Subject: Upright refrigerator for our kitchens

We fit out restaurant and school kitchens and want a one-door upright refrigerator under our own label. Cooks open it all day. The cabinets we buy now make them stoop, and must be dragged out for cleaning. We would take 3,000 a year at no more than 1,100 dollars each, ex works.

It stands in a bay 800 mm wide, 950 mm deep from wall to aisle and 2,200 mm high. The bay has a 115 V, 60 Hz NEMA 5-15 socket but no drain. Other equipment shares the circuit, so please stay within 300 W. The cabinet must roll out for floor washing and stay put otherwise. Our delivery gear limits it to 130 kg empty.

We need 450 litres of usable space, with no food lower than 400 mm above the floor. Three height-adjustable shelves must carry 40 kg each and take our 530 x 325 mm pans crosswise. Food stays at 0 to 5 °C in a humid kitchen at 35 °C, and the front must not sweat. Staff must be able to clean off the dust and grease that the cooling unit gathers from the front, with the cabinet in its bay.

The door is hinged on the right and opens with one hand, at 70 N or less. Let go at up to 75 degrees, it closes itself; pushed fully open, it stays there for loading. People will lean on it, and tug at it when it is locked: allow 150 N at the handle in both cases. It needs a key lock.

The temperature should be readable on the front and over the kitchen's WiFi. The refrigerant's global warming potential must be below 150. We need approval to NSF/ANSI 7 and UL 60335-2-89.

The designer's answer:

## What the bay and the cook decide

The bay is generous in width, but turned castors and brake pedals count too. A body 686 mm wide, with castor axes 275 mm from the middle and pedals reaching 100 mm, needs about 2 × 375 = 750 mm.

The load cases are:

- **Shelves:** 40 kg, or about 400 N, on each of three.
- **Leaning on the open door:** 150 N at the handle's rim, 580 mm from the hinge axis, gives 87 N m at the stop.
- **Tugging at the locked door:** the lock is 324 mm from the axis, so it takes 150 × 580 / 324 = 270 N.
- **Heat through the walls:** about 5 m² of 50 mm foam at 0.023 W/mK and 33 K passes 0.023 / 0.05 × 5 × 33 = 76 W. Door openings, fan and heater come on top.

## Where the cooling unit goes

| Choice | Taken | Weighed against it | Why that loses |
|---|---|---|---|
| Cooling unit | Underneath | On top | 400 mm under the food + 1,451 inside + 51 ceiling + 318 unit = 2,220 mm, over the bay's height. A shorter inside would fit, but the coil to be cleaned would sit above eye level |
| Side walls | 48 mm | 75 mm | The same inside needs a body 740 mm wide, which adds 2 × 0.027 × 0.74 × 1.56 × 40 = 2.5 kg of foam, and wider sheets, where mass is already the tightest limit |
| Cold surface | Finned coil with fan | Tubes foamed in behind the liner | A leak would be buried in foam. The coil costs about 43 litres |
| Front face | 430 stainless | 304 stainless | 304 hardly attracts a magnetic gasket |
| Large panels | Laser and press brake | Press dies | If one panel's dies cost 60,000 dollars, that is 20 dollars a cabinet in the first year |
| Door closer | Spring round the upper hinge pin | Closer arm above the door | Only 18 mm is free between door and header |

With the unit below, the food floor is 498 mm up. The condenser stands right behind the grille, which comes off with four screws. Room air enters at the front and leaves at the rear. The compressor, condenser and condensate pan share a tray that slides out forwards.

## Keeping the cold in and the front dry

The outer shell and the liner never touch at the door opening. PVC breaker strips bridge them, and polyurethane foam bonds everything. The strips also press a 20 W heater wire against the back of the steel face, under the gasket.

R290 (propane) has a warming potential of about 3. Each coil has 16 tubes of 8 mm and 59 fins, with about 1.1 m² on the air side. Electrical load is 190 W compressor + 2 × 25 fans + 20 heater + 5 lamp + 4 controls = 269 W.

With no drain in the bay, meltwater runs through a trapped hose into a pan of about 2 litres. Four runs of the hot discharge line lie in it and evaporate the water.

## A door that closes, and also stays open

The closer spring is 2.5 mm wire with 30 coils, at 3.3 N mm a degree. Preloaded by 270 degrees, it gives 0.9 N m shut and 1.26 N m at 110 degrees. It draws out through the door's top once the upper hinge and the cap are off.

Near full opening, an acetal cam under the door climbs over a steel follower and lifts the door 1.5 mm. To close, the door must climb back over the ridge's steep side. A door of about 15 kg resists there with 145 N × 2.1 / 1.8 × 14 mm = 2.4 N m before friction, more than the spring's 1.26 N m.

At 110 degrees a steel stop meets a pin 32 mm from the axis, so 87 N m becomes 2.7 kN. The stop's countersunk screws are only meant to clamp. Two 5 mm spring pins, 40 mm apart, therefore take the torque at 2.2 kN each. A cross rail behind the lower hinge spreads it to both sides of the base.

## Shelves for 40 kg

Wires run front to back over two inner bars and the frame. An inner bar carries a little over a third of the load, 147 N, across 556 mm. That gives 147 × 556 / 8 = 10.2 N m, and 104 MPa in a 10 mm rod of S235, which yields at 235 MPa. Clips hook into slotted uprights at 25 mm steps.

## Materials and processes at 3,000 a year

Sheets that staff or food touch are stainless, except for the aluminium drip tray. Most hidden sheets are galvanised, which serves the price. The back and the top are aluminium, which saves mass. Dies and moulds are kept for small or repeated pieces.

| Pieces | Material | Process | What it asks of the shape |
|---|---|---|---|
| Sides, transom, sill, header, door shell, grille frame, base cheeks | Stainless 430, 0.8 and 1.5 mm | Laser, brake | One gauge a piece, holes clear of bends |
| Liner, door pan, evaporator cover | Stainless 304, 0.5 and 0.8 mm | Laser, brake where folded | Lapped seams |
| Bottom, channels, tray, rear covers | Galvanised DX51D, 0.8 to 2 mm | Laser, brake where folded | Flanges for rivets and screws |
| Top, back | Aluminium 3003, 0.8 mm | Laser, brake where folded | Rivets to the steel, no welds |
| Shelf uprights; clips | Stainless 304 | Roll-formed; stamped | One section; simple bends |
| Fins | Aluminium 3003 | Stamped, drawn collars | Collars set the pitch |
| Coil tubes and lines | Copper | Bent, brazed | Lapped joints |
| Hinge brackets, lock keeper | S235, 5 mm, zinc-plated | Laser, bent | 5 mm inside radius |
| Hinge and stop pins | S355 | Turned | Chamfers |
| Shelves | S235 rod, coated | Bent, welded | Wires cross and touch |
| Breakers, retainers; gasket | PVC; TPE | Extruded, mitred | One section all round |
| Handle, spring sheath; bushes, cam; pan | ABS; acetal; PP | Moulded | Draft, even walls |

The compressor, fans, controller, WiFi module, lamp, door switch, lock, castors, drier, accumulator and fasteners are bought.

## From empty shell to charged circuit

1. Weld sides, transom and sill. Rivet in the bottom.
2. Slide in the liner with breakers and heater, close top and back, and foam.
3. Bolt on the base with its castors.
4. Load and pipe the tray on the bench, slide it in, and hang the evaporator.
5. Fit the line set from behind, braze, seal the wall ports and charge.
6. Fit cover, drain, wiring, rear covers and shelves.
7. Foam the door separately, fit both hinges on the bench and wind the spring there. Hold it, and bolt both brackets on from the front.
8. Add lock keeper, header and grille, then test.

## Check against the brief

- **Bay:** met in size, but the door swings clear only if the cabinet doesn't stand too far to the right. It needs about 750 mm over turned-out pedals, 842 mm deep over the controller's keys (about 865 with the cord), 2,003 mm over the header's screws. Centred and flush with the aisle, the door at 110 degrees clears the bay's front edge by about 35 mm. Pushed back until the cord meets the wall, it has only about 7 mm. The body leaves 57 mm free on each side, so if the cabinet stands right of the middle, the door can touch in either place. Spacers at the back and on the right, to hold the cabinet where the door clears, aren't in the model yet and must be added.
- **130 kg:** not shown yet. The estimate is 125.5 kg with foam of 40 kg/m³, only 4.5 kg under the limit. With a galvanised back and top it would be 132 kg. Aluminium of the same 0.8 mm saves (0.68 × 1.56 + 0.69 × 0.74) × 0.0008 × (7,850 − 2,700) = 6.5 kg, but costs more than galvanised sheet. There is about 0.25 m³ of foam, so each extra 10 kg/m³ adds 2.5 kg, and foam of 50 kg/m³ makes it 128 kg. The castors are counted at about 1 kg each and may weigh a little more. The makers' weights of all bought parts must go into the sum before release. The first complete cabinet is to be weighed, on its castors.
- **300 W, 115 V socket:** met, 269 W.
- **450 litres:** met, about 540 after the coil's space.
- **Food above 400 mm:** met, 498 mm.
- **Pans, adjustable heights:** met. The shelves are 566 mm wide and 574 mm deep, and move in 25 mm steps.
- **40 kg a shelf:** to be tested. The bars hold by the sum above; clips and uprights need a load test.
- **0 to 5 °C at 35 °C, dry front, no drain:** to be tested.
- **Cleaning from the front:** met.
- **Rolling and parking:** to be tested. There are four castors, the front two braked. On an uneven floor two of them may share the loaded cabinet's 125.5 + 120 = 245.5 kg, which is about 123 kg each. Castors rated at 120 kg would fall 3 kg short, so each is rated at 150 kg. They are to be tried loaded on an uneven floor.
- **Hinged on the right:** met.
- **70 N to open:** to be tested. A gasket pulling with f newtons a metre needs 1.23 f N m, so the magnet strip may pull with 32 N a metre at most. This is the main doubt about the door. The strip's maker must state its pull, and a weaker strip must be chosen if that is higher.
- **Closing from 75 degrees:** to be tested. The spring gives 0.9 N m or more throughout.
- **Opened all day:** to be tested. Spring, cam and bushes need an endurance test, and the buyer has yet to say how many openings a day it should stand for.
- **Staying open:** met, 2.4 against 1.26 N m.
- **150 N at the handle:** to be tested, at the stop and at the lock.
- **Lock, front display, WiFi:** met.
- **Warming potential:** met, about 3.
- **Approvals:** to be tested.
- **1,100 dollars:** not costed. Brake-folded panels, repeated pieces and the galvanised hidden sheets serve it; the aluminium back and top and the stronger castors work against it. A priced parts list, with labour, has to settle it.

design.py (build123d, millimetres) builds the pieces and their assembly, and ends with product, the parts list, where each made piece names the folder of its shop programs. Its other words: bodies: what moves as one, the first standing still; joins: how the copies of a body hold; joints: a tree, each at 0 in the pose drawn; stops: copies that meet at the end of a range; followers: pushed along until they touch; rolls: how it runs on the floor; springs: their two ends; cables: drawn only; order: each copy with the way it comes from, and how far; show: about six seconds of the product at work; along: threaded on before the wire is fixed; carries: the load of its use; yearly: how many are made in a year; spec: the ratings, loads, sizes and flows of such a product; turn: leaves its place by turning. Part 1 of 3:

FILE: design.py
"""Single-door commercial reach-in refrigerator with its cooling unit underneath."""
from math import asin, degrees, radians, sqrt, tan

from build123d import *

HALF, HEIGHT, BASE = 343, 2000, 120
DEPTH, PROUD = 740, 64  # behind and before the cabinet's face
CORNER = 15  # rounded ends of header, door and grille
FACE = HALF - 35  # inner edge of the magnetic front flange
T, LINER_T, TRAY_T, CHANNEL_T, PLATE_T = 0.8, 0.5, 1.5, 2, 5  # sheet gauges
PILOT, CLEAR, BOLT_HOLE, RIVET_HOLE, GROMMET_HOLE, HARNESS_HOLE = 3.2, 4.5, 6.6, 3.1, 12, 20
CLINCH_HOLE, SMALL_CLINCH_HOLE = 8.7, 5.4  # for standard M6 and M4 clinch nuts
NUT_D, NUT_L = 6, 12  # standard closed-end M4 rivet nut as set

# Shell
ROOF, UNDER, SEAM, SIDE_R = HEIGHT - 2 * T, 438, 332, 2
EDGE = HALF - 3  # cut edges lie back from the rounded corners
BACK_RIVETS = [(x, z) for x in (SEAM, -SEAM) for z in (470, 960, 1450, 1940)]
LOW_RIVETS = [(x, UNDER + 16) for x in (-250, 0, 250)]
HIGH_RIVETS, TOP_RIVETS = ([(x, v) for x, _ in LOW_RIVETS] for v in (HEIGHT - 14, 36))
PIPE_COVER_X, PIPE_COVER_Z, PIPE_COVER_SIZE = 155, 1170, (118, 33, 800)  # two like halves that meet at this height
PIPE_COVER_HOLES = [(x, z) for x in (-70, 70) for z in (30, 690)]
PIPE_COVER_SCREWS = [(PIPE_COVER_X + x, PIPE_COVER_Z + s * z) for s in (1, -1) for x, z in PIPE_COVER_HOLES]

# Liner and shelves
WALL, FLOOR, CEILING, REAR, COVE = 48, UNDER + 60, HEIGHT - 51, DEPTH - 50, 6
INSIDE, LINER_EDGE, LAP = HALF - WALL, 14, 20
PILASTER_Y, PILASTER_Z, PILASTER_L, PILASTER_D, PILASTER_T, SLOT_PITCH, SLOT_H = (150, 590), 560, 1100, 10, 1, 25, 6
PILASTER_SCREWS = [(y, z) for y in (-21, 21) for z in (100, PILASTER_L - 100)]
SHELF_Z = [PILASTER_Z + SLOT_PITCH * slot for slot in (9, 21, 33)]
SHELF_W, SHELF_D, ROD, WIRE, CLIP_W, CLIP_T = 556, 564, 10, 3, 12, 2
LUG, LUG_Y = (6, 0, 20), (PILASTER_Y[1] - PILASTER_Y[0] + CLIP_W) / 2 + 5  # lugs under the side rods catch on the clips, either way
SHELF_BARS, SHELF_WIRES = (-SHELF_D / 6, SHELF_D / 6), range(-250, 251, 25)
SHELF_LOOP = [(0.2, SHELF_D / 2, 0), (SHELF_W / 2, SHELF_D / 2, 0), (SHELF_W / 2, -SHELF_D / 2, 0),
              (-SHELF_W / 2, -SHELF_D / 2, 0), (-SHELF_W / 2, SHELF_D / 2, 0), (-0.2, SHELF_D / 2, 0)]

# Door and header
DOOR_Z, DOOR_H, HEADER_H = 1105, 1310, 222
DOOR_D, DOOR_LIP, SWING = 50, 18, 110
DOOR_FOOT, DOOR_TOP, HEADER_FOOT = DOOR_Z - DOOR_H / 2, DOOR_Z + DOOR_H / 2, HEIGHT - HEADER_H
SOFFIT = DOOR_TOP - WALL
HANDLE_X, HANDLE_W, HANDLE_H, HANDLE_RIM, RAMP_H = -278, 110, 332, 22, 304
HANDLE_PLAN = [(4, 0), (4.5, 30), (42, 30), (105, 4), (105.2, 0)]  # behind the skin
RAMP_ROOT, RAMP_ANGLE = HANDLE_W - 6, 23  # the ramp's free end laps behind the bevelled edge of the handle's floor
RAMP_TIP, *FLOOR_BEVEL = [(RAMP_ROOT - depth / tan(radians(RAMP_ANGLE)), depth) for depth in (29, 30, 28)]
LOCK_Y, LOCK_Z, LOCK_SCREWS = -30, DOOR_TOP + 8, [(-30, -48), (30, -48)]
HEADER_BOLTS = [(-20, -48), (20, -48)]
HEADER_SCREWS = [(x, 14) for x in (-250, 0, 250)]
SWITCH_X, SWITCH_Z = 180, DOOR_TOP - 6

# Extrusions round the opening: inward from the gasket's centre line, and backward
FRAME_W, FRAME_H = 2 * HALF - 50, DOOR_H - 50
BREAKER = [[(-6, T), (-2, T), (-2, 3.6), (2, 3.6), (2, T), (10.3, T), (10.3, 0), (24.5, 0), (24.5, 24), (23, 24),
            (23, LINER_EDGE), (22.2, LINER_EDGE), (22.2, 24), (21, 24), (21, 12.5), (23, 12.5),
            (23, 2.3), (3.5, 2.3), (3.5, 5.1), (-3.5, 5.1), (-3.5, 2.3), (-6, 2.3)]]
RETAINER = [[(-13, 0), (-6.8, 0), (-6.8, -1.1), (-7.8, -1.1), (-6.8, -4), (-6.8, -7.5), (6.8, -7.5), (6.8, -2.3),
             (13, -2.3), (13, -T), (6.8, -T), (6.8, 0), (13, 0), (13, 1.5), (2.4, 1.5), (1.75, 0.9), (1.75, 0), (5.3, 0),
             (5.3, -6), (-5.3, -6), (-5.3, 0), (-1.75, 0), (-1.75, 0.9), (-2.4, 1.5), (-13, 1.5)]]
DART = [(0.3, -4.2), (2.75, -0.3), (2.3, 0), (0.7, -2.4), (0.7, 0.6), (1.5, 1.5)]  # its 0.6 barbs fold to 2.6 across for the 3.5 slot
GASKET_CROWN = [(8.6, 14), (8.2, 14.4), (5.4, 11.8), (5.4, 14.2), (-5.4, 14.2)]  # the magnet draws lip and skin onto the face
*GASKET, MAGNET = [half + crown + [(-w, v) for w, v in half[::-1]] for half, crown in (
    (DART + [(12, 1.5), (12, 2.5), (5.8, 2.5), (10.4, 6), (5.4, 9.9), (5.4, 11)], GASKET_CROWN),
    ([(5, 2.5), (9.5, 6), (4.9, 9.5)], []),  # bellows
    ([(4.8, 10.1), (4.8, 13.5)], []),  # chamber, with 0.6 and 0.4 of play for threading the magnet
    ([(4.5, 10.5), (4.5, 13.5)], []))]

# Hinge brackets and lock keeper: one bolted leg serves all three
HINGE_X, HINGE_Y = 324, DOOR_D / 2 - PROUD
PIN_R, PIN_SEAT, BUSH_D, BUSH_RIM, BUSH_FLANGE, PIN_SLOT = 5.9, 11, 16, 10, 1.5, (4, 9)
LOWER_ARM, UPPER_ARM, KEEPER_Z = DOOR_FOOT - PLATE_T - BUSH_FLANGE, HEADER_FOOT + 3, HEADER_FOOT + T
BRACKET_W, BRACKET_H, BRACKET_FOOT, BOLT_SPAN, BOLT_MIDDLE, BACKING = 130, 54, 27, 100, 34, (130, 6, 50)
BRACKET_X, BOLT_GRID = HINGE_X - BOLT_SPAN / 2, [(s * BOLT_SPAN / 2, z) for s in (1, -1) for z in (-8, 8)]
LEGS = [(BRACKET_X, LOWER_ARM - BOLT_MIDDLE), (BRACKET_X, UPPER_ARM + BOLT_MIDDLE), (0, KEEPER_Z + BOLT_MIDDLE)]
LOWER_BOLTS, UPPER_BOLTS, KEEPER_BOLTS = ([(x + u, z + v) for u, v in BOLT_GRID] for x, z in LEGS)
BACKING_PLATES = [Pos(x, T + BACKING[1] / 2, z) for x, z in LEGS[1:]]

# Stop and hold-open cam, measured from the hinges' axis
STOP_R, STOP_HOLE, STOP_SINK, STOP_SCREWS = 32, 5.5, 11.2, [(12, 8.5), (1, -15.5)]
DOWEL, DOWELS = (5, 1, 10), [(9.5, 18), (-12, -16)]  # they take the stop's 88 N m with 2.2 kN each, and the screws only clamp
STOP_PIN = tuple(Vector(0, STOP_R).rotate(Axis.Z, SWING))[:2]
DOOR_PLATE_L, CAM_T, CAM_WEB, CAM_PEG, CAM_SCREWS = 130, 3, 0.9, (-6, 16), [(-52, 14), (-118, 14)]
CAM_RIDGE = {14: (-1.3, -3.1, -4.5, -9), 25: (-1, -4.2, -7.5, -16)}  # at each y: the x of foot, crest, crest and foot
FOLLOWER, FOLLOWER_R, END_PLAY = (5, 0, 12), 13.5, 2.5  # the cam lifts the door 1.5; the upper bracket's slots set the play

# Closer spring: 3.3 N mm a degree, 0.9 N m shut and 1.26 N m open
SPRING_WIRE, SPRING_R, SPRING_TURNS, SPRING_PITCH, PRELOAD = 2.5, 11, 30, 2.7, 270
LEG_R, CROSS_LEG, TOP_LEG, LEG_HOLE, SHEATH_END = 5, 12, 8.5, 2.8, -10
LEG_ANGLE = degrees(asin(LEG_R / (SPRING_R - LEG_R)))
LEG_START = Vector(sqrt((SPRING_R - LEG_R) ** 2 - LEG_R ** 2) - CROSS_LEG, 0, 0)
LEG_TIP = Vector(SPRING_R, LEG_R, SPRING_TURNS * SPRING_PITCH + LEG_R + TOP_LEG).rotate(Axis.Z, LEG_ANGLE)
SPRING_HOLE, CAP_T, CAP_SCREWS = 27, 3, [(-22, -9), (-22, 9)]  # with the cap off, the spring draws out at the door's top
CAP_TOP = DOOR_TOP + CAP_T
SPRING_Z = CAP_TOP + 2 - LEG_TIP.Z  # the upright leg passes right through the cap, beside the bush's flange

# Pins, plug-welded in the brackets: radius and height
SPIGOT = [(0, -3.5), (PIN_SEAT / 2 - 0.65, -3.5), (PIN_SEAT / 2 - 0.15, -3), (PIN_SEAT / 2 - 0.15, 0)]
COLLAR, SPINDLE_L = UPPER_ARM - CAP_TOP - BUSH_FLANGE - END_PLAY, UPPER_ARM - SPRING_Z + 4
LOWER_PIN = SPIGOT + [(PIN_R, 0), (PIN_R, 15), (PIN_R - 1, 16), (0, 16)]
STOP_PEG = SPIGOT + [(PIN_R, 0), (PIN_R, 4.7), (PIN_R - 0.3, 5), (0, 5)]
SPINDLE = SPIGOT + [(7, 0), (7, COLLAR), (PIN_R, COLLAR), (PIN_R, SPINDLE_L - 1), (PIN_R - 0.5, SPINDLE_L), (0, SPINDLE_L)]

# Grille
GRILLE_FOOT, GRILLE_TOP, WINDOW, WINDOW_FOOT, WINDOW_TOP, LIP_Z = 140, 438, 278, 160, 379, 365
LOUVRES, LOUVRE_PITCH, LOUVRE_Y, LOUVRE_Z, LOUVRE_TILT = 5, 42.5, 6 - PROUD, 162, 45
PANEL_Z, CONTROLLER_X, CONTROLLER_W, WIFI_X, WIFI_W = 409, 166, 180, 5, 100
CONTROLLER_D, WIFI_D = 35, 25
TERMINAL_X, TERMINAL_COVER, TERMINAL_SCREWS = 149, (110, 40, 25), [(-61, 11), (61, -11)]  # for flag terminals 16 high
DISPLAY, POWER_LAMP = ((48, 24, 1), [(-11, 0)]), (9, [(64, 0)])  # size and places
SET_KEYS, PAIRING_KEY = (7, [(25, 10), (28, 0), (25, -10)]), ((9, 8, 1), [(31, -15)])
GRILLE_TOP_SCREWS, GRILLE_FOOT_SCREWS = [(-180, -12), (60, -12)], [(-265, -14), (265, -14)]

# Base and castors
CASTOR_X, CASTOR_Z, RACE_Z, TRAIL, PEDAL_PIVOT, PEDAL_THROW = 275, BASE - 3, 110, 25, (-52, 0, 100), 16
WHEEL_R, HUB_D, TREAD_NOTCHES = 50, 72, 24
CHANNEL_W, CHANNEL_TOP, BASE_SCREW_Z, DECK = 120, 160, 150, 173.5
CASTOR_Y = (TRAY_T + CHANNEL_W / 2, DEPTH - TRAY_T - CHANNEL_W / 2)
CASTORS = [(x, y) for y in CASTOR_Y for x in (CASTOR_X, -CASTOR_X)]
CASTOR_HOLE, CASTOR_HOLES = 9, [(x, y) for x in (-40, 40) for y in (-30, 30)]  # standard 100 x 85 plate for M8
CHEEK_SCREWS = [(x, y) for x in (315, -315) for y in (150, 370, 590)]
TRAY_SCREWS, TRAY_REAR_SCREWS = ([(x, z) for x in (-200, 200)] for z in (BASE_SCREW_Z, DECK + 12))
RAIL_FOOT, RAIL_TOP, BAFFLE_Z, BAFFLE_H = 389, 435, 274, 228
CORNER_BOLTS, RAIL_BOLTS = [(x, BASE_SCREW_Z) for x in (HINGE_X, -HINGE_X)], [(-x, z) for x, z in LOWER_BOLTS[:2]]
BASE_SCREWS = [(x, BAFFLE_Z + z) for x in (HINGE_X, -HINGE_X) for z in (-84, 84)]
VENT, REAR_VENTS = (125, 9, 2), [(x, z) for x in range(-180, 226, 135) for z in range(205, 356, 15)]

# Coils: sixteen tubes in two staggered rows, piped in one zigzag
COIL_TUBE, FIN_BORE, BELL = (8, 0.5), 8.3, 9.1  # diameter and wall; laced with 0.3 of play, then expanded and belled
TUBE_PITCH, COIL_L, COIL_H, PLENUM, TUBE_END, SOCKET = 25, 300, 214, 55, 165, 8
ROW = TUBE_PITCH * sqrt(3) / 4
TUBES = [(ROW if k % 2 else -ROW, (k - 7.5) * TUBE_PITCH / 2) for k in range(16)]
HAIRPIN_LEG, BEND_LEG = TUBE_END + COIL_L / 2 + 8, SOCKET + 6
FINS, FIN_PITCH, FIN_T, FIN_W, FIN_H, CASING_T = 59, 5, 0.3, 44, 208, 1
PROBE_HOLE, PROBE_HOLES = 6.2, [(-y, z) for y, z in (TUBES[0], TUBES[-1])]
PROBES, COIL_EARTH = [PROBE_HOLES[0], (-37, 40)], (-37, -40)  # probes in the fins and in the return air
COIL_FEET = [(x, y) for x in (-164, 164) for y in (-36, 36)]
FAN_RIM, FAN_D, FAN_L, FAN_SCREWS = 172, 146, 51, [(-81, 0), (81, 0)]  # standard 172 mm fan, holes 162 apart
FAN_TERMINAL, GUARD_T, GUARD_RINGS = Vector(72, 30, -54), 3, range(80, 19, -10)
CONDENSER, EVAPORATOR = Vector(0, 49, DECK + COIL_H / 2), Vector(0, 460, CEILING - COIL_H / 2)

# Machine tray
COMPRESSOR, PAN, MAINS = Vector(0, 540, DECK), Vector(30, 300, DECK), Vector(-250, 570, DECK)
MOUNT_X = (-85, 85)
MOUNTS = [(x, y) for x in MOUNT_X for y in (-35, 35)]  # standard 170 x 70 compressor foot
STUBS = [(50, 110, 85), (0, 110, 110), (-45, 110, 140)]  # discharge, suction and charging, all at the open rear
FOOT, MOUNT_H, WASHER_T, RELAY = (15, 18), 21, 1.6, (-115, 0, 100)
PAN_SIZE, PAN_BOSSES, MAINS_SIZE, MAINS_BOSSES, BOSS_DEPTH = (264, 190, 50), [(0, -40), (0, 40)], (66, 100, 4), [(0, -35), (0, 35)], 13
BOSSES = [PAN + boss for boss in PAN_BOSSES] + [MAINS + boss for boss in MAINS_BOSSES]
GLAND, PLUG = (-290, 230), Vector(-322, DEPTH + 20, 10)

# Refrigerant lines
TUBE, LINE_TUBE, FEED_TUBE, CAPILLARY_TUBE = (8, 0.9), (6, 0.7), (6, 2), (1.8, 0.55)  # diameter and wall; each laps into the one before
LINE_X, LINE_Y, LINE_Z, LINE_R, VESSEL_L = 190, DEPTH + 18, 400, 2 * TUBE[0], 100
BESIDE = (TUBE[0] + CAPILLARY_TUBE[0]) / 2  # the capillary lies along the suction line
ELBOW = [(TUBE_END - SOCKET - LINE_X, -40, 0), (0, -40, 0), (0, 0, 0)]
LIQUID, HOT_GAS, FEED = (coil + (LINE_X, y - ELBOW[0][1], z)
                         for coil, (y, z) in ((CONDENSER, TUBES[0]), (CONDENSER, TUBES[-1]), (EVAPORATOR, TUBES[-1])))
# The riser loops up from the evaporator's lowest tube, so that liquid stays in the coil while the compressor rests
RISER_FOOT, RISER_X, RISER_Z = EVAPORATOR + (TUBE_END - SOCKET, *TUBES[0]), LINE_X + 15, FEED.Z - 20
RISER_FRONT, RISER_BACK = EVAPORATOR.Y - 34, EVAPORATOR.Y + 16
VAPOUR = Vector(LINE_X, RISER_BACK + 2 * LINE_R, RISER_FOOT.Z)
RISER = [RISER_FOOT, (RISER_X, RISER_FOOT.Y, VAPOUR.Z), (RISER_X, RISER_FRONT, RISER_Z),
         (RISER_X, RISER_BACK, RISER_Z), (LINE_X, RISER_BACK, VAPOUR.Z), VAPOUR]
OUTLET, INLET = (COMPRESSOR + stub - (0, SOCKET, 0) for stub in STUBS[:2])
P_CLIP_T, P_CLIP_EYE, RUN_PITCH, RUN_Z = 1.5, 11, 45, 10
PAN_LOOP = [PAN + (RUN_PITCH * (1.5 - run), y * (-1) ** run, RUN_Z) for run in range(4) for y in (-65, 65)]
PAN_POSTS = [(s * (1.5 * RUN_PITCH + P_CLIP_EYE), 0) for s in (1, -1)]
DISCHARGE = [OUTLET, OUTLET + (0, 40, 0), (PAN_LOOP[0].X, OUTLET.Y + 40, OUTLET.Z), (PAN_LOOP[0].X, PAN_LOOP[0].Y, OUTLET.Z), *PAN_LOOP,
             *[(x, PAN_LOOP[-1].Y, HOT_GAS.Z) for x in (PAN_LOOP[-1].X, LINE_X)], HOT_GAS - (0, SOCKET, 0)]
DRIER, LIQUID_Z = Vector(240, 566, INLET.Z + BESIDE), DECK + P_CLIP_T + LINE_TUBE[0] / 2
LIQUID_LINE = [LIQUID - (0, SOCKET, 0), LIQUID + (0, 50, 0), (DRIER.X, LIQUID.Y + 100, LIQUID_Z), (DRIER.X, DRIER.Y - 40, LIQUID_Z),
               DRIER - (0, 40, 0), DRIER + (0, SOCKET, 0)]
LIQUID_CLIP, LOOP_Y = Vector(DRIER.X, DRIER.Y - 80, LIQUID_Z), DEPTH - 45  # the service loop gives when the tray is drawn forward
SUCTION = [INLET, (INLET.X, LOOP_Y, INLET.Z), (-LINE_X, LOOP_Y, INLET.Z), (-LINE_X, LOOP_Y, LINE_Z), (LINE_X, LOOP_Y, LINE_Z),
           (LINE_X, LINE_Y, LINE_Z), (LINE_X, LINE_Y, VAPOUR.Z), VAPOUR + (0, VESSEL_L - 2 * SOCKET, 0)]
FEED_RUN = [(0, -SOCKET, 0), (0, 30, 0), (0, 30, -100), (0, 65, -100)]
INJECTION = FEED + FEED_RUN[-1]  # the last braze, clear of the foamed walls
CAPILLARY = [DRIER + (0, VESSEL_L - SOCKET, 0), (DRIER.X, LOOP_Y, DRIER.Z), (BESIDE - LINE_X, LOOP_Y, DRIER.Z),
             (BESIDE - LINE_X, LOOP_Y, LINE_Z - BESIDE), (LINE_X, LOOP_Y, LINE_Z - BESIDE), (LINE_X, LINE_Y + BESIDE, LINE_Z - BESIDE),
             (LINE_X, LINE_Y + BESIDE, INJECTION.Z), INJECTION - (0, 15, 0)]
SLEEVE, SPOUT = (31, 11.5, 1300), (10, 1, 25)  # diameter, wall and length; the pipe cover presses on the sleeve

# Evaporator cover, drain and wiring
COVER_Y, COVER_Z = EVAPORATOR.Y - PLENUM - FAN_L, CEILING - COIL_H - 5
DRIP, DRIP_SIZE, DRIP_T = Vector(10, 510), (420, 200, 20), 1
DRIP_SCREWS = [(x, y) for x in (-224, 224) for y in (-60, 60)]
DRAIN_X, DRAIN_Y, DRAIN_Z, TIE_Z, TRAP_Z = 120, 560, 1650, UNDER - 10, UNDER - 50
HOSE = [(DRAIN_X, y, z) for y, z in [(DRAIN_Y, COVER_Z - 26), (DRAIN_Y, DRAIN_Z + 18), (670, DRAIN_Z), (LINE_Y, DRAIN_Z), (LINE_Y, TIE_Z),
                                     (470, TIE_Z), (470, TRAP_Z), (420, TRAP_Z), (420, TIE_Z), (340, TIE_Z), (340, 230)]]
HARNESS_X, HARNESS_Z, BURIED_Z = 152, 1890, 1935
TIES = [(x, y) for x, run in ((MAINS.X, (150, 420)), (HARNESS_X, (150, 420, 720)), (DRAIN_X, (380, 510, 720))) for y in run]
PORTS = [(26, (LINE_X, VAPOUR.Z)), (26, (HARNESS_X, HARNESS_Z)), (12, (LINE_X, INJECTION.Z)),
         (13.4, (DRAIN_X, DRAIN_Z))]  # the last squeezes the hose's wall 13 %; the others are sealed after brazing
COVER_TOP_SCREWS = [(x, COVER_Y - 11) for x in (-220, 220)]
COVER_BACK_SCREWS = [(x, COVER_Z - 11) for x in (-260, 260)]
LAMP_Y, LAMP_SCREWS, LAMP_LEAD = 180, (-160, 160), 120
RETURN_VENT = (68, 9, 2)  # the floor is left whole under the cold lines, to catch their drips
RETURN_VENTS = [(x, y) for x in (*range(-250, 126, 75), 250) for y in range(632, 675, 14)]
HEATER_Y, HEATER_TAIL, HEATER_EXIT, TAIL_HOLE, CORE_D = 2.3, 20, (0, 40), 8, 2.4
TRAY_EARTH, RAIL_EARTH, GRILLE_EARTH = (-200, 480), (-280, PANEL_Z), (-310, -35)

DOWN, FORE, AFT, RIGHT = Rot(180, 0, 0), Rot(90, 0, 0), Rot(-90, 0, 0), Rot(0, 90, 0)
CUT = Mode.SUBTRACT
DOOR = Pos(0, -PROUD, DOOR_Z)
PILASTERS = [Pos(-s * INSIDE, y, PILASTER_Z) * Rot(0, 0, 90 - 90 * s) for s in (1, -1) for y in PILASTER_Y]
COILS = [Pos(CONDENSER), Pos(EVAPORATOR) * DOWN]

EARTHS = [(Pos(*TRAY_EARTH, DECK), TRAY_T), (Pos(RAIL_EARTH[0], 0, RAIL_EARTH[1]) * AFT, CHANNEL_T),
          (Pos(*GRILLE_EARTH, GRILLE_FOOT + T), T), (COILS[1] * Pos(COIL_L / 2, *COIL_EARTH) * RIGHT, CASING_T)]  # place and gauge

INTO_FOAM = {  # rivet nuts, which reach into the insulation
    "header": [Pos(x, y, HEIGHT - T) for x, y in HEADER_SCREWS],
    "cheek": [Pos(x, y, UNDER) * DOWN for x, y in CHEEK_SCREWS],
    "pipe cover": [Pos(x, DEPTH + T, z) * AFT for x, z in PIPE_COVER_SCREWS],
    "pilaster": [place * Pos(0, y, z) * RIGHT for place in PILASTERS for y, z in PILASTER_SCREWS],
    "coil": [Pos(x, EVAPORATOR.Y + y, CEILING) * DOWN for x, y in COIL_FEET],
    "lamp": [Pos(x, LAMP_Y, CEILING) * DOWN for x in LAMP_SCREWS],
    "cover": [Pos(x, y, CEILING) * DOWN for x, y in COVER_TOP_SCREWS] + [Pos(x, REAR, z) * FORE for x, z in COVER_BACK_SCREWS]}
INTO_CABINET = sum(INTO_FOAM.values(), [])
INTO_DOOR = [Pos(x, PROUD + y, DOOR_H / 2) for x, y in LOCK_SCREWS]
INTO_SILL = [Pos(x, y, GRILLE_TOP - T) for x, y in GRILLE_TOP_SCREWS]
INTO_COVER = [Pos(DRIP + (x, y, COVER_Z)) * DOWN for x, y in DRIP_SCREWS]
P_CLIPS = [Pos(LIQUID_CLIP), Pos(PAN + (1.5 * RUN_PITCH, 0, RUN_Z)) * DOWN, Pos(PAN + (-1.5 * RUN_PITCH, 0, RUN_Z)) * Rot(0, 180, 0)]


# Features. Each is sketched across an axis, in the other two coordinates, and extruded over a span of it.
def about(size, middle=0):
    return middle - size / 2, middle + size / 2


def across(axis, span):
    return {"x": Plane.YZ.offset(min(span)), "y": Plane.XZ.offset(-max(span)), "z": Plane.XY.offset(min(span))}[axis]


def outline(plane, corners):
    """A sketch through corners; a third number rounds its corner."""
    with BuildSketch(plane) as sketch:
        Polygon(*[c[:2] for c in corners], align=None)
        for u, v, *radius in corners:
            if any(radius):
                fillet(sketch.vertices().sort_by_distance((u, v))[0], *radius)
    return sketch.sketch


def prism(axis, span, corners, mode=Mode.ADD):
    plane = across(axis, span)
    extrude(outline(plane, corners), max(span) - min(span), dir=plane.z_dir, mode=mode)


def pads(axis, span, size, centres=((0, 0),), mode=Mode.ADD, taper=0):
    """Extruded circles (a diameter), or rectangles (width, height and corner radius)."""
    with BuildSketch(across(axis, span)) as sketch, Locations(*centres):
        RectangleRounded(*size) if isinstance(size, tuple) else Circle(size / 2)
    extrude(sketch.sketch, max(span) - min(span), taper=taper, mode=mode)


def holes(axis, span, size, centres=((0, 0),)):
    pads(axis, span, size, centres, CUT)


def nut_pockets(nuts):
    if nuts:
        with Locations(*nuts):
            Hole(NUT_D / 2, NUT_L)


def block(x, y, z, mode=Mode.ADD):
    with Locations((min(x), min(y), min(z))):
        Box(*(max(span) - min(span) for span in (x, y, z)), align=Align.MIN, mode=mode)


def fold(axis, span, t, line):
    """Bent sheet that lies left of a line. The inside radius is t, or a corner's third number."""
    points = [Vector(c[:2]) for c in line]
    lefts = [Vector(0, 0, 1).cross(b - a).normalized() for a, b in zip(points, points[1:])]
    near, far = [], []
    for corner, p, a, b in zip(line, points, lefts[:1] + lefts, lefts + lefts[-1:]):
        r, turn, q = sum(corner[2:]) or t, round(a.cross(b).Z, 6), p + (a + b) * t / (1 + a.dot(b))
        near.append((p.X, p.Y, r + t * (turn > 0) if turn else 0))
        far.append((q.X, q.Y, r + t * (turn < 0) if turn else 0))
    prism(axis, span, near + far[::-1])


def turned(profile):
    revolve(outline(Plane.XZ, profile), Axis.Z)


# Stock shapes
def make_turned(profile):
    with BuildPart() as p:
        turned(profile)
    return p.part


def make_tube(d, wall, length):
    with BuildPart() as p:
        pads("z", (0, length), d)
        if wall:
            holes("z", (0, length), d - 2 * wall)
    return p.part


def make_swept(path, d, wall=0):
    with BuildPart() as p:
        with BuildSketch(Plane(path @ 0, z_dir=path % 0)):
            Circle(d / 2)
            if wall:
                Circle(d / 2 - wall, mode=CUT)
        sweep(path=path)
    return p.part


def make_bent(route, radius, d, wall=0):
    with BuildLine() as path:
        FilletPolyline(route, radius=radius)
    return make_swept(path.wire(), d, wall)


def make_strip(section, length):
    """One side of a mitred frame, with its length measured on the gasket's centre line."""
    with BuildPart() as p:
        for k, corners in enumerate(section):
            prism("z", about(length + 60), corners, CUT if k else Mode.ADD)
        prism("y", (-30, 30), [(w, s * (length / 2 - w)) for w, s in ((-25, -1), (25, -1), (25, 1), (-25, 1))], Mode.INTERSECT)
    return p.part


# Cabinet
def make_side(hinged):
    with BuildPart() as p:
        fold("z", (UNDER, HEIGHT - T), T, [(FACE, 0), (HALF, 0, SIDE_R), (HALF, DEPTH, SIDE_R), (HALF - 18, DEPTH)])
        holes("y", (DEPTH - T, DEPTH), RIVET_HOLE, BACK_RIVETS)
        if hinged:
            holes("y", (0, T), BOLT_HOLE, UPPER_BOLTS[:2])
        else:
            mirror(about=Plane.YZ, mode=Mode.REPLACE)
    return p.part


def lap_tabs(z, height):
    """Joggled ends that are spot-welded behind the flanges of the sides; their reliefs are taped from behind against the foam."""
    end = [(FACE - 8, 0), (FACE - 1, T), (FACE + 18, T)]
    holes("y", (0, T), (24, height + 2, 0.5), [(-FACE, z), (FACE, z)])
    fold("z", about(height, z), T, [(-x, y) for x, y in end[::-1]] + end)


def make_transom():
    with BuildPart() as p:
        fold("x", (-FACE, FACE), T, [(45, ROOF), (0, ROOF), (0, DOOR_TOP - HALF + FACE)])
        lap_tabs(HEIGHT - 80, 110)
        holes("z", (ROOF - T, ROOF), NUT_D + 0.4, HEADER_SCREWS)
        holes("z", (ROOF - T, ROOF), RIVET_HOLE, TOP_RIVETS)
        holes("y", (0, T), BOLT_HOLE, UPPER_BOLTS[2:] + KEEPER_BOLTS)
        holes("y", (0, T), (22.2, 10.2, 0.5), [(SWITCH_X, SWITCH_Z)])
    return p.part


def make_sill():
    with BuildPart() as p:
        block((-FACE, FACE), (0, T), (GRILLE_TOP + 1, DOOR_FOOT + HALF - FACE))
        lap_tabs(GRILLE_TOP + 13, 24)
        fold("x", about(400), T, [(0, DOOR_FOOT), (0, GRILLE_TOP - T), (-24, GRILLE_TOP - T)])  # ledge for the grille
        holes("y", (0, T), RIVET_HOLE, LOW_RIVETS)
        holes("z", (GRILLE_TOP - 2 * T, GRILLE_TOP), NUT_D, GRILLE_TOP_SCREWS)
    return p.part


def make_bottom():
    rim, x = UNDER + 24, HALF - T
    with BuildPart() as p:
        fold("x", about(2 * FACE - 20), T, [(T, rim), (T, UNDER), (DEPTH, UNDER), (DEPTH, rim)])
        fold("y", (3, DEPTH - 3), T, [(-x, rim), (-x, UNDER), (x, UNDER), (x, rim)])
        holes("y", (0, DEPTH), RIVET_HOLE, LOW_RIVETS)
        holes("z", (UNDER, rim), NUT_D, CHEEK_SCREWS)
        holes("z", (UNDER, rim), GROMMET_HOLE, [HEATER_EXIT])
    return p.part


def make_top():
    z, rim, x = HEIGHT - T, HEIGHT - 24, HALF - T
    with BuildPart() as p:
        fold("x", about(2 * HALF - 38), T, [(DEPTH, rim), (DEPTH, z), (T, z)])
        fold("y", (3, DEPTH - 3), T, [(x, rim), (x, z), (-x, z), (-x, rim)])
        holes("z", (ROOF, HEIGHT), RIVET_HOLE, TOP_RIVETS)
        holes("z", (ROOF, HEIGHT), NUT_D, HEADER_SCREWS)
        holes("y", about(4, DEPTH), RIVET_HOLE, HIGH_RIVETS)
    return p.part


def make_back():
    with BuildPart() as p:
        block((-EDGE, EDGE), (0, T), (UNDER, ROOF - 1))
        holes("y", (0, T), RIVET_HOLE, BACK_RIVETS + LOW_RIVETS + HIGH_RIVETS)
        holes("y", (0, T), NUT_D, PIPE_COVER_SCREWS)
        holes("y", (0, T), GROMMET_HOLE, [(HARNESS_X, BURIED_Z)])
        holes("y", (0, T), 30, [(HARNESS_X, DOOR_Z)])  # foam is injected here; the foil patch over it is left off
        for d, centre in PORTS:
            holes("y", (0, T), d, [centre])
    return p.part


def make_liner():  # floor, back and ceiling with coved corners
    low, high, back = FLOOR - LINER_T, CEILING + LINER_T, REAR + LINER_T
    with BuildPart() as p:
        fold("x", about(2 * (INSIDE - LINER_T)), LINER_T, [(LINER_EDGE, low), (back, low, COVE), (back, high, COVE), (WALL - LAP, high)])
        holes("z", (CEILING, high), NUT_D,
              [(x, EVAPORATOR.Y + y) for x, y in COIL_FEET] + COVER_TOP_SCREWS + [(x, LAMP_Y) for x in LAMP_SCREWS])
        holes("z", (CEILING, high), GROMMET_HOLE, [(LAMP_LEAD, LAMP_Y)])
        holes("y", (REAR, back), NUT_D, COVER_BACK_SCREWS)
        for d, centre in PORTS:
            holes("y", (REAR, back), d, [centre])
    return p.part


def make_liner_side(right):  # its flanges lap the liner on the foam's side
    x, low, high, back = INSIDE + LINER_T, FLOOR - 2 * LINER_T, CEILING + 2 * LINER_T, REAR + 2 * LINER_T
    with BuildPart() as p:
        fold("y", (WALL - LAP, back - 2), LINER_T, [(x - LAP, low), (x, low), (x, high), (x - LAP, high)])
        fold("z", (low + 2, high - 2), LINER_T, [(x, WALL), (x, back), (x - LAP, back)])
        block((INSIDE, x), (LINER_EDGE, WALL), (low + 2, SOFFIT))
        holes("x", (INSIDE, x), NUT_D, [(at + y, PILASTER_Z + z) for at in PILASTER_Y for y, z in PILASTER_SCREWS])
        if not right:
            mirror(about=Plane.YZ, mode=Mode.REPLACE)
    return p.part


def make_liner_brow():
    with BuildPart() as p:
        fold("x", about(2 * (INSIDE - LINER_T)), LINER_T, [(LINER_EDGE, SOFFIT), (WALL, SOFFIT), (WALL, CEILING), (WALL - LAP, CEILING)])
    return p.part


def make_breaker_rail():
    with BuildPart() as p:
        add(make_strip(BREAKER, FRAME_W))
        holes("y", (0, 6), TAIL_HOLE)  # for the heater's tails
    return p.part


def make_insulation(transom, nuts=()):  # one pour, in two bodies for the plug to draw
    x, low, high, back = INSIDE + LINER_T, FLOOR - LINER_T, CEILING + LINER_T, REAR + LINER_T
    with BuildPart() as p:
        if transom:
            block((-INSIDE, INSIDE), (T, WALL - LINER_T), (SOFFIT + LINER_T, CEILING - LINER_T))
            holes("y", (0, 34), (24, 16, 3), [(SWITCH_X, SWITCH_Z)])
        else:
            block((T - HALF, HALF - T), (T, DEPTH), (UNDER + T, ROOF))
            chamfer(p.edges(), SIDE_R)
            prism("x", (-x, x), [(0, low), (back, low, COVE + LINER_T), (back, high, COVE + LINER_T), (0, high)], CUT)
            for d, centre in PORTS:
                holes("y", (REAR, DEPTH), d, [centre])
        with Locations(*BACKING_PLATES):
            Box(*BACKING, mode=CUT)
        for w, y in ((-6, 2.3), (-3.5, 5.1), (21, 24)):  # steps behind the breakers
            block(about(FRAME_W - 2 * w), (0, y), about(FRAME_H - 2 * w, DOOR_Z), CUT)
        nut_pockets(nuts)
    return p.part


def fascia(height, depth, lip=0):
    """A pan with rounded upright corners, centred on its face, with or without a lip round its back."""
    z, flat = height / 2, HALF - max(CORNER, lip) - 1
    plan = [(lip - HALF, depth), (-HALF, depth), (-HALF, 0, CORNER - T), (HALF, 0, CORNER - T), (HALF, depth), (HALF - lip, depth)]
    section = [(depth, z - lip), (depth, z), (0, z), (0, -z), (depth, -z), (depth, lip - z)]
    fold("z", about(height - 4), T, plan if lip else plan[1:-1])
    fold("x", (-flat, flat), T, section if lip else section[1:-1])
    for span in ((z - T, z), (-z, T - z)):
        wings(span, depth - 2 if lip else depth)


def wings(span, depth):
    """Widens a flange so that it closes the rounded ends."""
    prism("z", span, [(-HALF, 2, CORNER - 1), (HALF, 2, CORNER - 1), (HALF, depth), (-HALF, depth)])


def make_header():
    top, foot = (HEADER_H / 2 - T, HEADER_H / 2), (-HEADER_H / 2, T - HEADER_H / 2)
    with BuildPart() as p:
        fascia(HEADER_H, PROUD - 0.5)
        wings(top, PROUD + 25)  # lies on the cabinet's top
        holes("z", top, CLEAR, [(x, PROUD + y) for x, y in HEADER_SCREWS])
        holes("z", foot, CLEAR, [(x, PROUD + y) for x, y in HEADER_BOLTS])
        holes("z", foot, (36, 8, 1), [(8, PROUD + LOCK_Y)])
        holes("z", foot, (18, 98, 8), [(HINGE_X, PROUD)])
    return p.part


# Grille
def make_grille_post():
    with BuildPart() as p:
        fold("z", about(GRILLE_TOP - GRILLE_FOOT - 2 * T), T, [(WINDOW, 39), (WINDOW, 0), (HALF, 0, CORNER - T), (HALF, PROUD - 0.5)])
    return p.part


def make_top_rail():
    flange = (GRILLE_TOP - T, GRILLE_TOP)
    with BuildPart() as p:
        fold("x", (-WINDOW, WINDOW), T, [(PROUD - 2, GRILLE_TOP), (0, GRILLE_TOP), (0, WINDOW_TOP), (5, LIP_Z)])
        wings(flange, PROUD - 2)
        holes("z", flange, (BRACKET_W + 20, 28, 2), [(BRACKET_X + 7, PROUD)])  # round the hinge bracket
        holes("z", flange, CLEAR, [(x, PROUD + y) for x, y in GRILLE_TOP_SCREWS])
        for x, width in ((CONTROLLER_X, CONTROLLER_W), (WIFI_X, WIFI_W)):
            holes("y", (0, T), (width - 9.6, 40.4, 1), [(x, PANEL_Z)])
    return p.part


def make_bottom_rail():
    with BuildPart() as p:
        fold("x", (-WINDOW, WINDOW), T, [(5.5, WINDOW_FOOT - GRILLE_FOOT), (0, WINDOW_FOOT - GRILLE_FOOT), (0, 0), (PROUD - 2, 0)])
        wings((0, T), PROUD - 2)
        holes("z", (0, T), CLEAR, [(x, PROUD + y) for x, y in GRILLE_FOOT_SCREWS + [GRILLE_EARTH]])
    return p.part


def terminal_hood(wall):
    """The terminal cover's drafted outside (wall 0), or the room in it."""
    width, height, depth = TERMINAL_COVER
    with BuildPart() as p:
        pads("z", (0, depth - wall), (width - 2 * wall, height - 2 * wall, 4 - wall), taper=1)
        fillet(p.edges().group_by(Axis.Z)[-1], 2.5 - wall)
    return p.part


def make_terminal_cover():  # keeps fingers and spills off the controller's terminals
    width, _, depth = TERMINAL_COVER
    with BuildPart() as p:
        add(terminal_hood(0))
        pads("z", (0, 2), (16, 10, 3), TERMINAL_SCREWS)
        add(terminal_hood(1.5), mode=CUT)
        holes("z", (0, 2), CLEAR, TERMINAL_SCREWS)
        holes("z", (0, depth), HARNESS_HOLE - 5, [(HARNESS_X - TERMINAL_X, 0)])  # in line with the cross rail's grommet
        prism("x", about(6, -width / 2), [(-4.5, 0), (4.5, 0), (3, 21, 2), (-3, 21, 2)], CUT)  # for the WiFi lead and the grille's earth
    return p.part


def make_louvre():
    with BuildPart() as p:
        fold("x", about(2 * WINDOW - 4), T, [(35, 0), (0, 0), (-7, -7)])
        fold("y", (2, 35), T, [(WINDOW, -11), (WINDOW, 0), (-WINDOW, 0), (-WINDOW, -11)])  # weld tabs
    return p.part


# Base
def make_cheek():  # a side of the machine room, the same on either hand
    y = DEPTH / 2
    with BuildPart() as p:
        fold("y", about(DEPTH - 8), TRAY_T, [(CASTOR_X - 52, BASE), (HALF, BASE), (HALF, UNDER), (HALF - 40, UNDER)])
        fold("z", (BASE + 4, UNDER - 4), TRAY_T, [(FACE, -y), (HALF, -y), (HALF, y), (FACE, y)])
        holes("z", (BASE, BASE + TRAY_T), CASTOR_HOLE, [(CASTOR_X + u, at + v - y) for at in CASTOR_Y for u, v in CASTOR_HOLES])
        holes("z", (UNDER - TRAY_T, UNDER), CLEAR, [(u, v - y) for u, v in CHEEK_SCREWS])
        holes("y", (-y, y), BOLT_HOLE, CORNER_BOLTS[:1])
        holes("y", (-y, y), PILOT, BASE_SCREWS[:2])
        holes("y", (-y, y), CLINCH_HOLE, LOWER_BOLTS[:2])
    return p.part


def make_channel():
    y, web = CHANNEL_W / 2, BASE + TRAY_T
    with BuildPart() as p:
        fold("x", about(2 * HALF - 8), CHANNEL_T, [(-y, CHANNEL_TOP), (-y, web), (y, web), (y, CHANNEL_TOP)])
        holes("z", (web, web + CHANNEL_T), CASTOR_HOLE, [(x + u, v) for x, _ in CASTORS[:2] for u, v in CASTOR_HOLES])
        holes("y", (-y, 0), PILOT, TRAY_SCREWS)
        holes("y", (-y, 0), CLINCH_HOLE, CORNER_BOLTS)
    return p.part


def make_cross_rail():  # takes the door stop's torque to both cheeks, and roofs the condenser's inlet
    web = (-CHANNEL_T, 0)
    with BuildPart() as p:
        fold("x", about(2 * FACE - 12), CHANNEL_T, [(28, RAIL_TOP), (web[0], RAIL_TOP), (web[0], RAIL_FOOT), (28, RAIL_FOOT)])
        pads("y", web, (2 * EDGE, 36, 3), [(0, (RAIL_FOOT + RAIL_TOP) / 2)])
        pads("z", (RAIL_FOOT, RAIL_FOOT + CHANNEL_T), (COIL_L, 60, 3), [(0, CONDENSER.Y + FIN_W / 2 - 30)])
        holes("y", web, BOLT_HOLE, RAIL_BOLTS + LOWER_BOLTS[:2])
        holes("y", web, CLINCH_HOLE, LOWER_BOLTS[2:])
        holes("y", web, HARNESS_HOLE, [(HARNESS_X, PANEL_Z)])
        holes("y", web, CLEAR, [RAIL_EARTH])
    return p.part


def make_baffle():  # keeps warm air from coming round to the condenser's inlet
    with BuildPart() as p:
        fold("z", about(BAFFLE_H), T, [(EDGE, 0), (COIL_L / 2 - 2, 0), (COIL_L / 2 - 2, -12)])
        holes("y", (-T, 0), CLEAR, [(x, z - BAFFLE_Z) for x, z in BASE_SCREWS[:2]])
    return p.part


def make_tray():
    deck, ledge = (DECK - TRAY_T, DECK), GRILLE_FOOT + T
    with BuildPart() as p:
        fold("x", (-286, 286), TRAY_T, [(-24, ledge), (TRAY_T, ledge), (TRAY_T, deck[0]), (DEPTH, deck[0]), (DEPTH, DECK + 22)])
        fold("y", (5, DEPTH - 5), TRAY_T, [(290, CHANNEL_TOP), (290, DECK), (-290, DECK), (-290, CHANNEL_TOP)])  # runners
        holes("y", (0, TRAY_T), CLEAR, TRAY_SCREWS)
        holes("y", (DEPTH - TRAY_T, DEPTH), PILOT, TRAY_REAR_SCREWS)
        holes("z", (ledge, ledge + TRAY_T), SMALL_CLINCH_HOLE, GRILLE_FOOT_SCREWS)
        holes("z", deck, PILOT, [(x, CONDENSER.Y + y) for x, y in COIL_FEET] + [(LIQUID_CLIP.X + P_CLIP_EYE, LIQUID_CLIP.Y)])
        holes("z", deck, 6, [(COMPRESSOR.X + x, COMPRESSOR.Y + y) for x, y in MOUNTS])
        holes("z", deck, CLEAR, [(boss.X, boss.Y) for boss in BOSSES] + [TRAY_EARTH])
    return p.part


def make_tray_rib():  # a hat under each pair of compressor mounts, which slides on the channels
    deep = DECK - CHANNEL_TOP - 2 * TRAY_T
    half = [(34, 0), (10 + deep, 0), (10, -deep)]
    with BuildPart() as p:
        fold("y", about(DEPTH - 20), TRAY_T, half + [(-x, z) for x, z in half[::-1]])
    return p.part

def make_rear_guard():
    with BuildPart() as p:
        block((-EDGE, EDGE), (0, T), (CHANNEL_TOP, UNDER - 1))
        holes("y", (0, T), VENT, REAR_VENTS)
        holes("y", (0, T), (110, 110, 8), [(PIPE_COVER_X, UNDER)])  # for lines, hose and wires
        holes("y", (0, T), CLEAR, BASE_SCREWS + TRAY_REAR_SCREWS)
        holes("y", (0, T), 16.3, [GLAND])
    return p.part

def make_pipe_cover():  # one half, with its end closed
    width, deep, length = PIPE_COVER_SIZE
    x = width / 2
    with BuildPart() as p:
        fold("z", (0.5, length - 3), T, [(-x - LAP, 0), (-x, 0), (-x, deep - T), (x, deep - T), (x, 0), (x + LAP, 0)])
        fold("x", about(width - 6), T, [(deep, 0.5), (deep, length), (1, length)])
        holes("y", (0, T), CLEAR, PIPE_COVER_HOLES)
    return p.part


# Door; its panels are centred on its face
def make_door_shell():
    root, axis = HANDLE_X + RAMP_ROOT, (HINGE_X, DOOR_D / 2)
    with BuildPart() as p:
        fascia(DOOR_H, DOOR_D, DOOR_LIP)
        block((HANDLE_X + 3.6, root + 3), (0, T), about(RAMP_H + 7.8), CUT)
        fold("z", about(RAMP_H), T, [(HANDLE_X + RAMP_TIP[0], RAMP_TIP[1]), (root, 0), (0, 0)])  # the handle's ramp
        for end, d, places in ((-1, BUSH_D + 0.4, [(0, 0)]), (-1, STOP_HOLE, STOP_SCREWS + DOWELS), (-1, CLEAR, CAM_SCREWS + [CAM_PEG]),
                               (1, SPRING_HOLE + 0.4, [(0, 0)]), (1, CLEAR, CAP_SCREWS)):
            holes("z", (0, end * DOOR_H / 2), d, [(axis[0] + x, axis[1] + y) for x, y in places])
        holes("z", (0, DOOR_H / 2), NUT_D, [(x, PROUD + y) for x, y in LOCK_SCREWS])
    return p.part


def make_door_pan():
    with BuildPart() as p:
        pads("y", (-LINER_T, 0), (FRAME_W - 15, FRAME_H - 15, 2))
    return p.part


def make_door_core(nuts=()):
    x, z, back, axis = HALF - T, DOOR_H / 2 - T, DOOR_D - LINER_T, [(HINGE_X, DOOR_D / 2)]
    with BuildPart() as p:
        prism("z", (-z, z), [(-x, T, CORNER - T), (x, T, CORNER - T), (x, DOOR_D - 7.5), (-x, DOOR_D - 7.5)])
        block(about(FRAME_W - 13.6), (T, back), about(FRAME_H - 13.6))
        prism("z", about(RAMP_H + 7), [(HANDLE_X + u, y) for u, y in HANDLE_PLAN], CUT)
        for span in ((z - PLATE_T, z), (-z, PLATE_T - z)):
            block((HINGE_X - DOOR_PLATE_L, HALF), (0, DOOR_D), span, CUT)
        holes("z", (SPRING_Z - DOOR_Z + SHEATH_END, z), 31, axis)
        holes("z", (-z, 12 - z), BUSH_D, axis)
        nut_pockets(nuts)
    return p.part


def finger_recess():
    """The hollow of the handle, drafted toward its open side."""
    z = RAMP_H / 2 + 0.2
    with BuildPart() as p:
        prism("z", about(HANDLE_H), [(6, 0.3, 1), (HANDLE_RIM, 0), (HANDLE_RIM, -3), (160, -6), (160, 33),
                                     *FLOOR_BEVEL, (FLOOR_BEVEL[1][0], 27.5), (6, 27, 1)])
        prism("y", (-6, 33), [(6, -z), (160, -z - 1.6), (160, z + 1.6), (6, z)], Mode.INTERSECT)
    return p.part


def make_handle():
    z = RAMP_H / 2 + 3.5
    with BuildPart() as p:
        prism("z", (-z, z), HANDLE_PLAN)
        prism("x", (0, HANDLE_W), [(0, -z), (30, 0.5 - z), (30, z - 0.5), (0, z)], Mode.INTERSECT)
        for s in (-1, 1):  # barbs behind the skin
            prism("x", (20, 80), [(1.1, s * (z - 1)), (1.1, s * (z + 1.2)), (5, s * (z - 0.2)), (5, s * (z - 1))])
        pads("y", (-3, 0), (HANDLE_W, HANDLE_H, 1.5), [(HANDLE_W / 2, 0)], taper=1)
        add(finger_recess(), mode=CUT)
    return p.part


# Hinges, built round their axis, and lock keeper
def bolted_leg(x, y, hole):
    """The bend and the upright of a bracket, with the middle of its back at x, y."""
    fold("x", about(BRACKET_W, x), PLATE_T, [(y - BRACKET_FOOT, 0), (y, 0), (y, BRACKET_H)])
    holes("y", (y - PLATE_T, y), hole, [(x + u, BOLT_MIDDLE + v) for u, v in BOLT_GRID])


def make_bracket(upper):  # the upper one is set for end play, the lower one sideways for sag
    back, slot = (-HINGE_Y, (BOLT_HOLE, 10, 3)) if upper else (-HINGE_Y - CHANNEL_T, (10, BOLT_HOLE, 3))
    left, right = about(BRACKET_W, BRACKET_X - HINGE_X)
    with BuildPart() as p:
        bolted_leg(BRACKET_X - HINGE_X, back, slot)
        prism("z", (0, PLATE_T), [(right, back - BRACKET_FOOT), (left, back - BRACKET_FOOT), (-42, -22, 10), (right, -22, 15)])
        holes("z", (0, PLATE_T), PIN_SEAT)
        if not upper:
            holes("z", (0, PLATE_T), PIN_SEAT, [STOP_PIN])
            mirror(about=Plane.XY, mode=Mode.REPLACE)
    return p.part


def make_keeper():
    with BuildPart() as p:
        bolted_leg(0, 0, (BOLT_HOLE, 10, 3))
        prism("z", (0, PLATE_T), [(x, -BRACKET_FOOT) for x in about(BRACKET_W)] + [(30, -58, 5), (-30, -58, 5)])
        holes("z", (0, PLATE_T), 4, HEADER_BOLTS)  # tapped M4
        holes("z", (0, PLATE_T), (32, 6, 2.5), [(8, LOCK_Y)])
    return p.part


def make_backing_plate():  # tapped M6
    width, thick, height = BACKING
    with BuildPart() as p:
        pads("y", about(thick), (width, height, 3))
        holes("y", about(thick), 6, BOLT_GRID)
    return p.part


def make_door_plate(upper):  # foamed into the door
    plate = (0, PLATE_T)
    with BuildPart() as p:
        prism("z", plate, [(-DOOR_PLATE_L, -21, 3), (17, -21, 12), (17, 23, 3), (-DOOR_PLATE_L, 23, 3)])
        holes("z", plate, SPRING_HOLE if upper else BUSH_D)
        holes("z", plate, 4, CAP_SCREWS if upper else CAM_SCREWS)  # tapped M4
        if not upper:
            holes("z", plate, 5, STOP_SCREWS)  # tapped M5
            holes("z", plate, DOWEL[0], DOWELS)
            holes("z", plate, CLEAR, [CAM_PEG])
    return p.part


def make_closer_cap():  # holds the upper bush and the spring's upright leg
    with BuildPart() as p:
        prism("z", (0, CAP_T), [(-30, -17, 5), (17, -17, 16), (17, 17, 16), (-30, 17, 5)])
        holes("z", (0, CAP_T), BUSH_D)
        holes("z", (0, CAP_T), CLEAR, CAP_SCREWS)
        holes("z", (0, CAP_T), LEG_HOLE, [(LEG_TIP.X, LEG_TIP.Y)])
    return p.part


def make_bush():  # a slip fit, captive between door and bracket
    seat, bore = BUSH_D / 2 - 0.1, PIN_R + 0.1
    return make_turned([(bore, -11.5), (seat - 0.5, -11.5), (seat - 0.1, -11), (seat, 0),
                        (BUSH_RIM, 0), (BUSH_RIM, BUSH_FLANGE), (bore + 0.1, BUSH_FLANGE)])


def make_spindle():  # the upper pin, whose slot holds the spring's cross leg
    with BuildPart() as p:
        turned(SPINDLE)
        block((-PIN_R, PIN_R), about(PIN_SLOT[0]), (SPINDLE_L - PIN_SLOT[1], SPINDLE_L), CUT)
    return p.part


def make_spring():  # right-handed, so that opening winds it tighter; its coils are drawn as a ring
    rise, turn = SPRING_TURNS * SPRING_PITCH, Rot(0, 0, LEG_ANGLE)
    with BuildLine() as cross_leg:
        leg = Line(LEG_START, LEG_START + (CROSS_LEG, 0, 0))
        JernArc(leg @ 1, (1, 0), LEG_R, 90 + LEG_ANGLE)
    with BuildPart() as p:
        span = about(rise + SPRING_WIRE + 0.1, rise / 2)
        pads("z", span, 2 * SPRING_R + SPRING_WIRE + 0.1)
        holes("z", span, 2 * SPRING_R - SPRING_WIRE - 0.1)
        add(make_swept(cross_leg.wire(), SPRING_WIRE))
        add(turn * make_bent([(SPRING_R, -0.5, rise), (SPRING_R, LEG_R, rise), (SPRING_R, LEG_R, LEG_TIP.Z)], LEG_R, SPRING_WIRE))
    return p.part


def make_sheath():  # keeps the foam off the spring
    top, seat = DOOR_TOP - T - PLATE_T - SPRING_Z, -SPRING_WIRE / 2 - 0.05
    return make_turned([(0, SHEATH_END), (8, SHEATH_END, 2), (8.1, seat - 1.5, 0.5), (14.6, seat - 1.5, 2), (15.8, top), (14.4, top),
                        (13.2, seat, 0.5), (6.6, seat, 1), (6.5, SHEATH_END + 1.5, 0.5), (0, SHEATH_END + 1.5)])


def make_stop():
    with BuildPart() as p:
        prism("z", (-PLATE_T, 0), [(3.2, STOP_R + 3.5), (19, STOP_R + 3.5, 9), (19, -23, 13), (-18, -23, 4), (-18, -12, 3),
                                   (-10.5, -8.5, 1), (-12, -1), (-12, 12, 12), (3.2, 12, 2)])
        holes("z", (-PLATE_T, 0), 2 * PIN_R, [(0, STOP_R)])  # seat for the stop pin
        holes("z", (-PLATE_T, 0), BUSH_D)
        holes("z", (-PLATE_T, 0), DOWEL[0], DOWELS)
        with Locations(*[Pos(x, y, -PLATE_T) * DOWN for x, y in STOP_SCREWS]):
            CounterSinkHole(STOP_HOLE / 2, STOP_SINK / 2, counter_sink_angle=90)
    return p.part


def make_cam():
    depths, back = (-CAM_WEB, -CAM_T, -CAM_T, -CAM_WEB), DOOR_D / 2
    with BuildPart() as p:
        loft([outline(Plane.XZ.offset(-y), list(zip(ridge, depths))) for y, ridge in CAM_RIDGE.items()], ruled=True)
        pads("z", (-CAM_T, 0), 2 * (FOLLOWER_R + FOLLOWER[2]), mode=Mode.INTERSECT)  # clear of the stop pin
        block((-DOOR_PLATE_L / 2, 0), (FOLLOWER_R, back), (-CAM_WEB, 0))
        prism("z", (-CAM_T, 0), [(-40, 3, 2), (-40, back), (-DOOR_PLATE_L, back, 2), (-DOOR_PLATE_L, 3, 2)])
        pads("z", (0, 3), CLEAR - 0.3, [CAM_PEG])  # takes the ridge's thrust
        holes("z", (-CAM_T, 0), CLEAR, CAM_SCREWS)
    return p.part
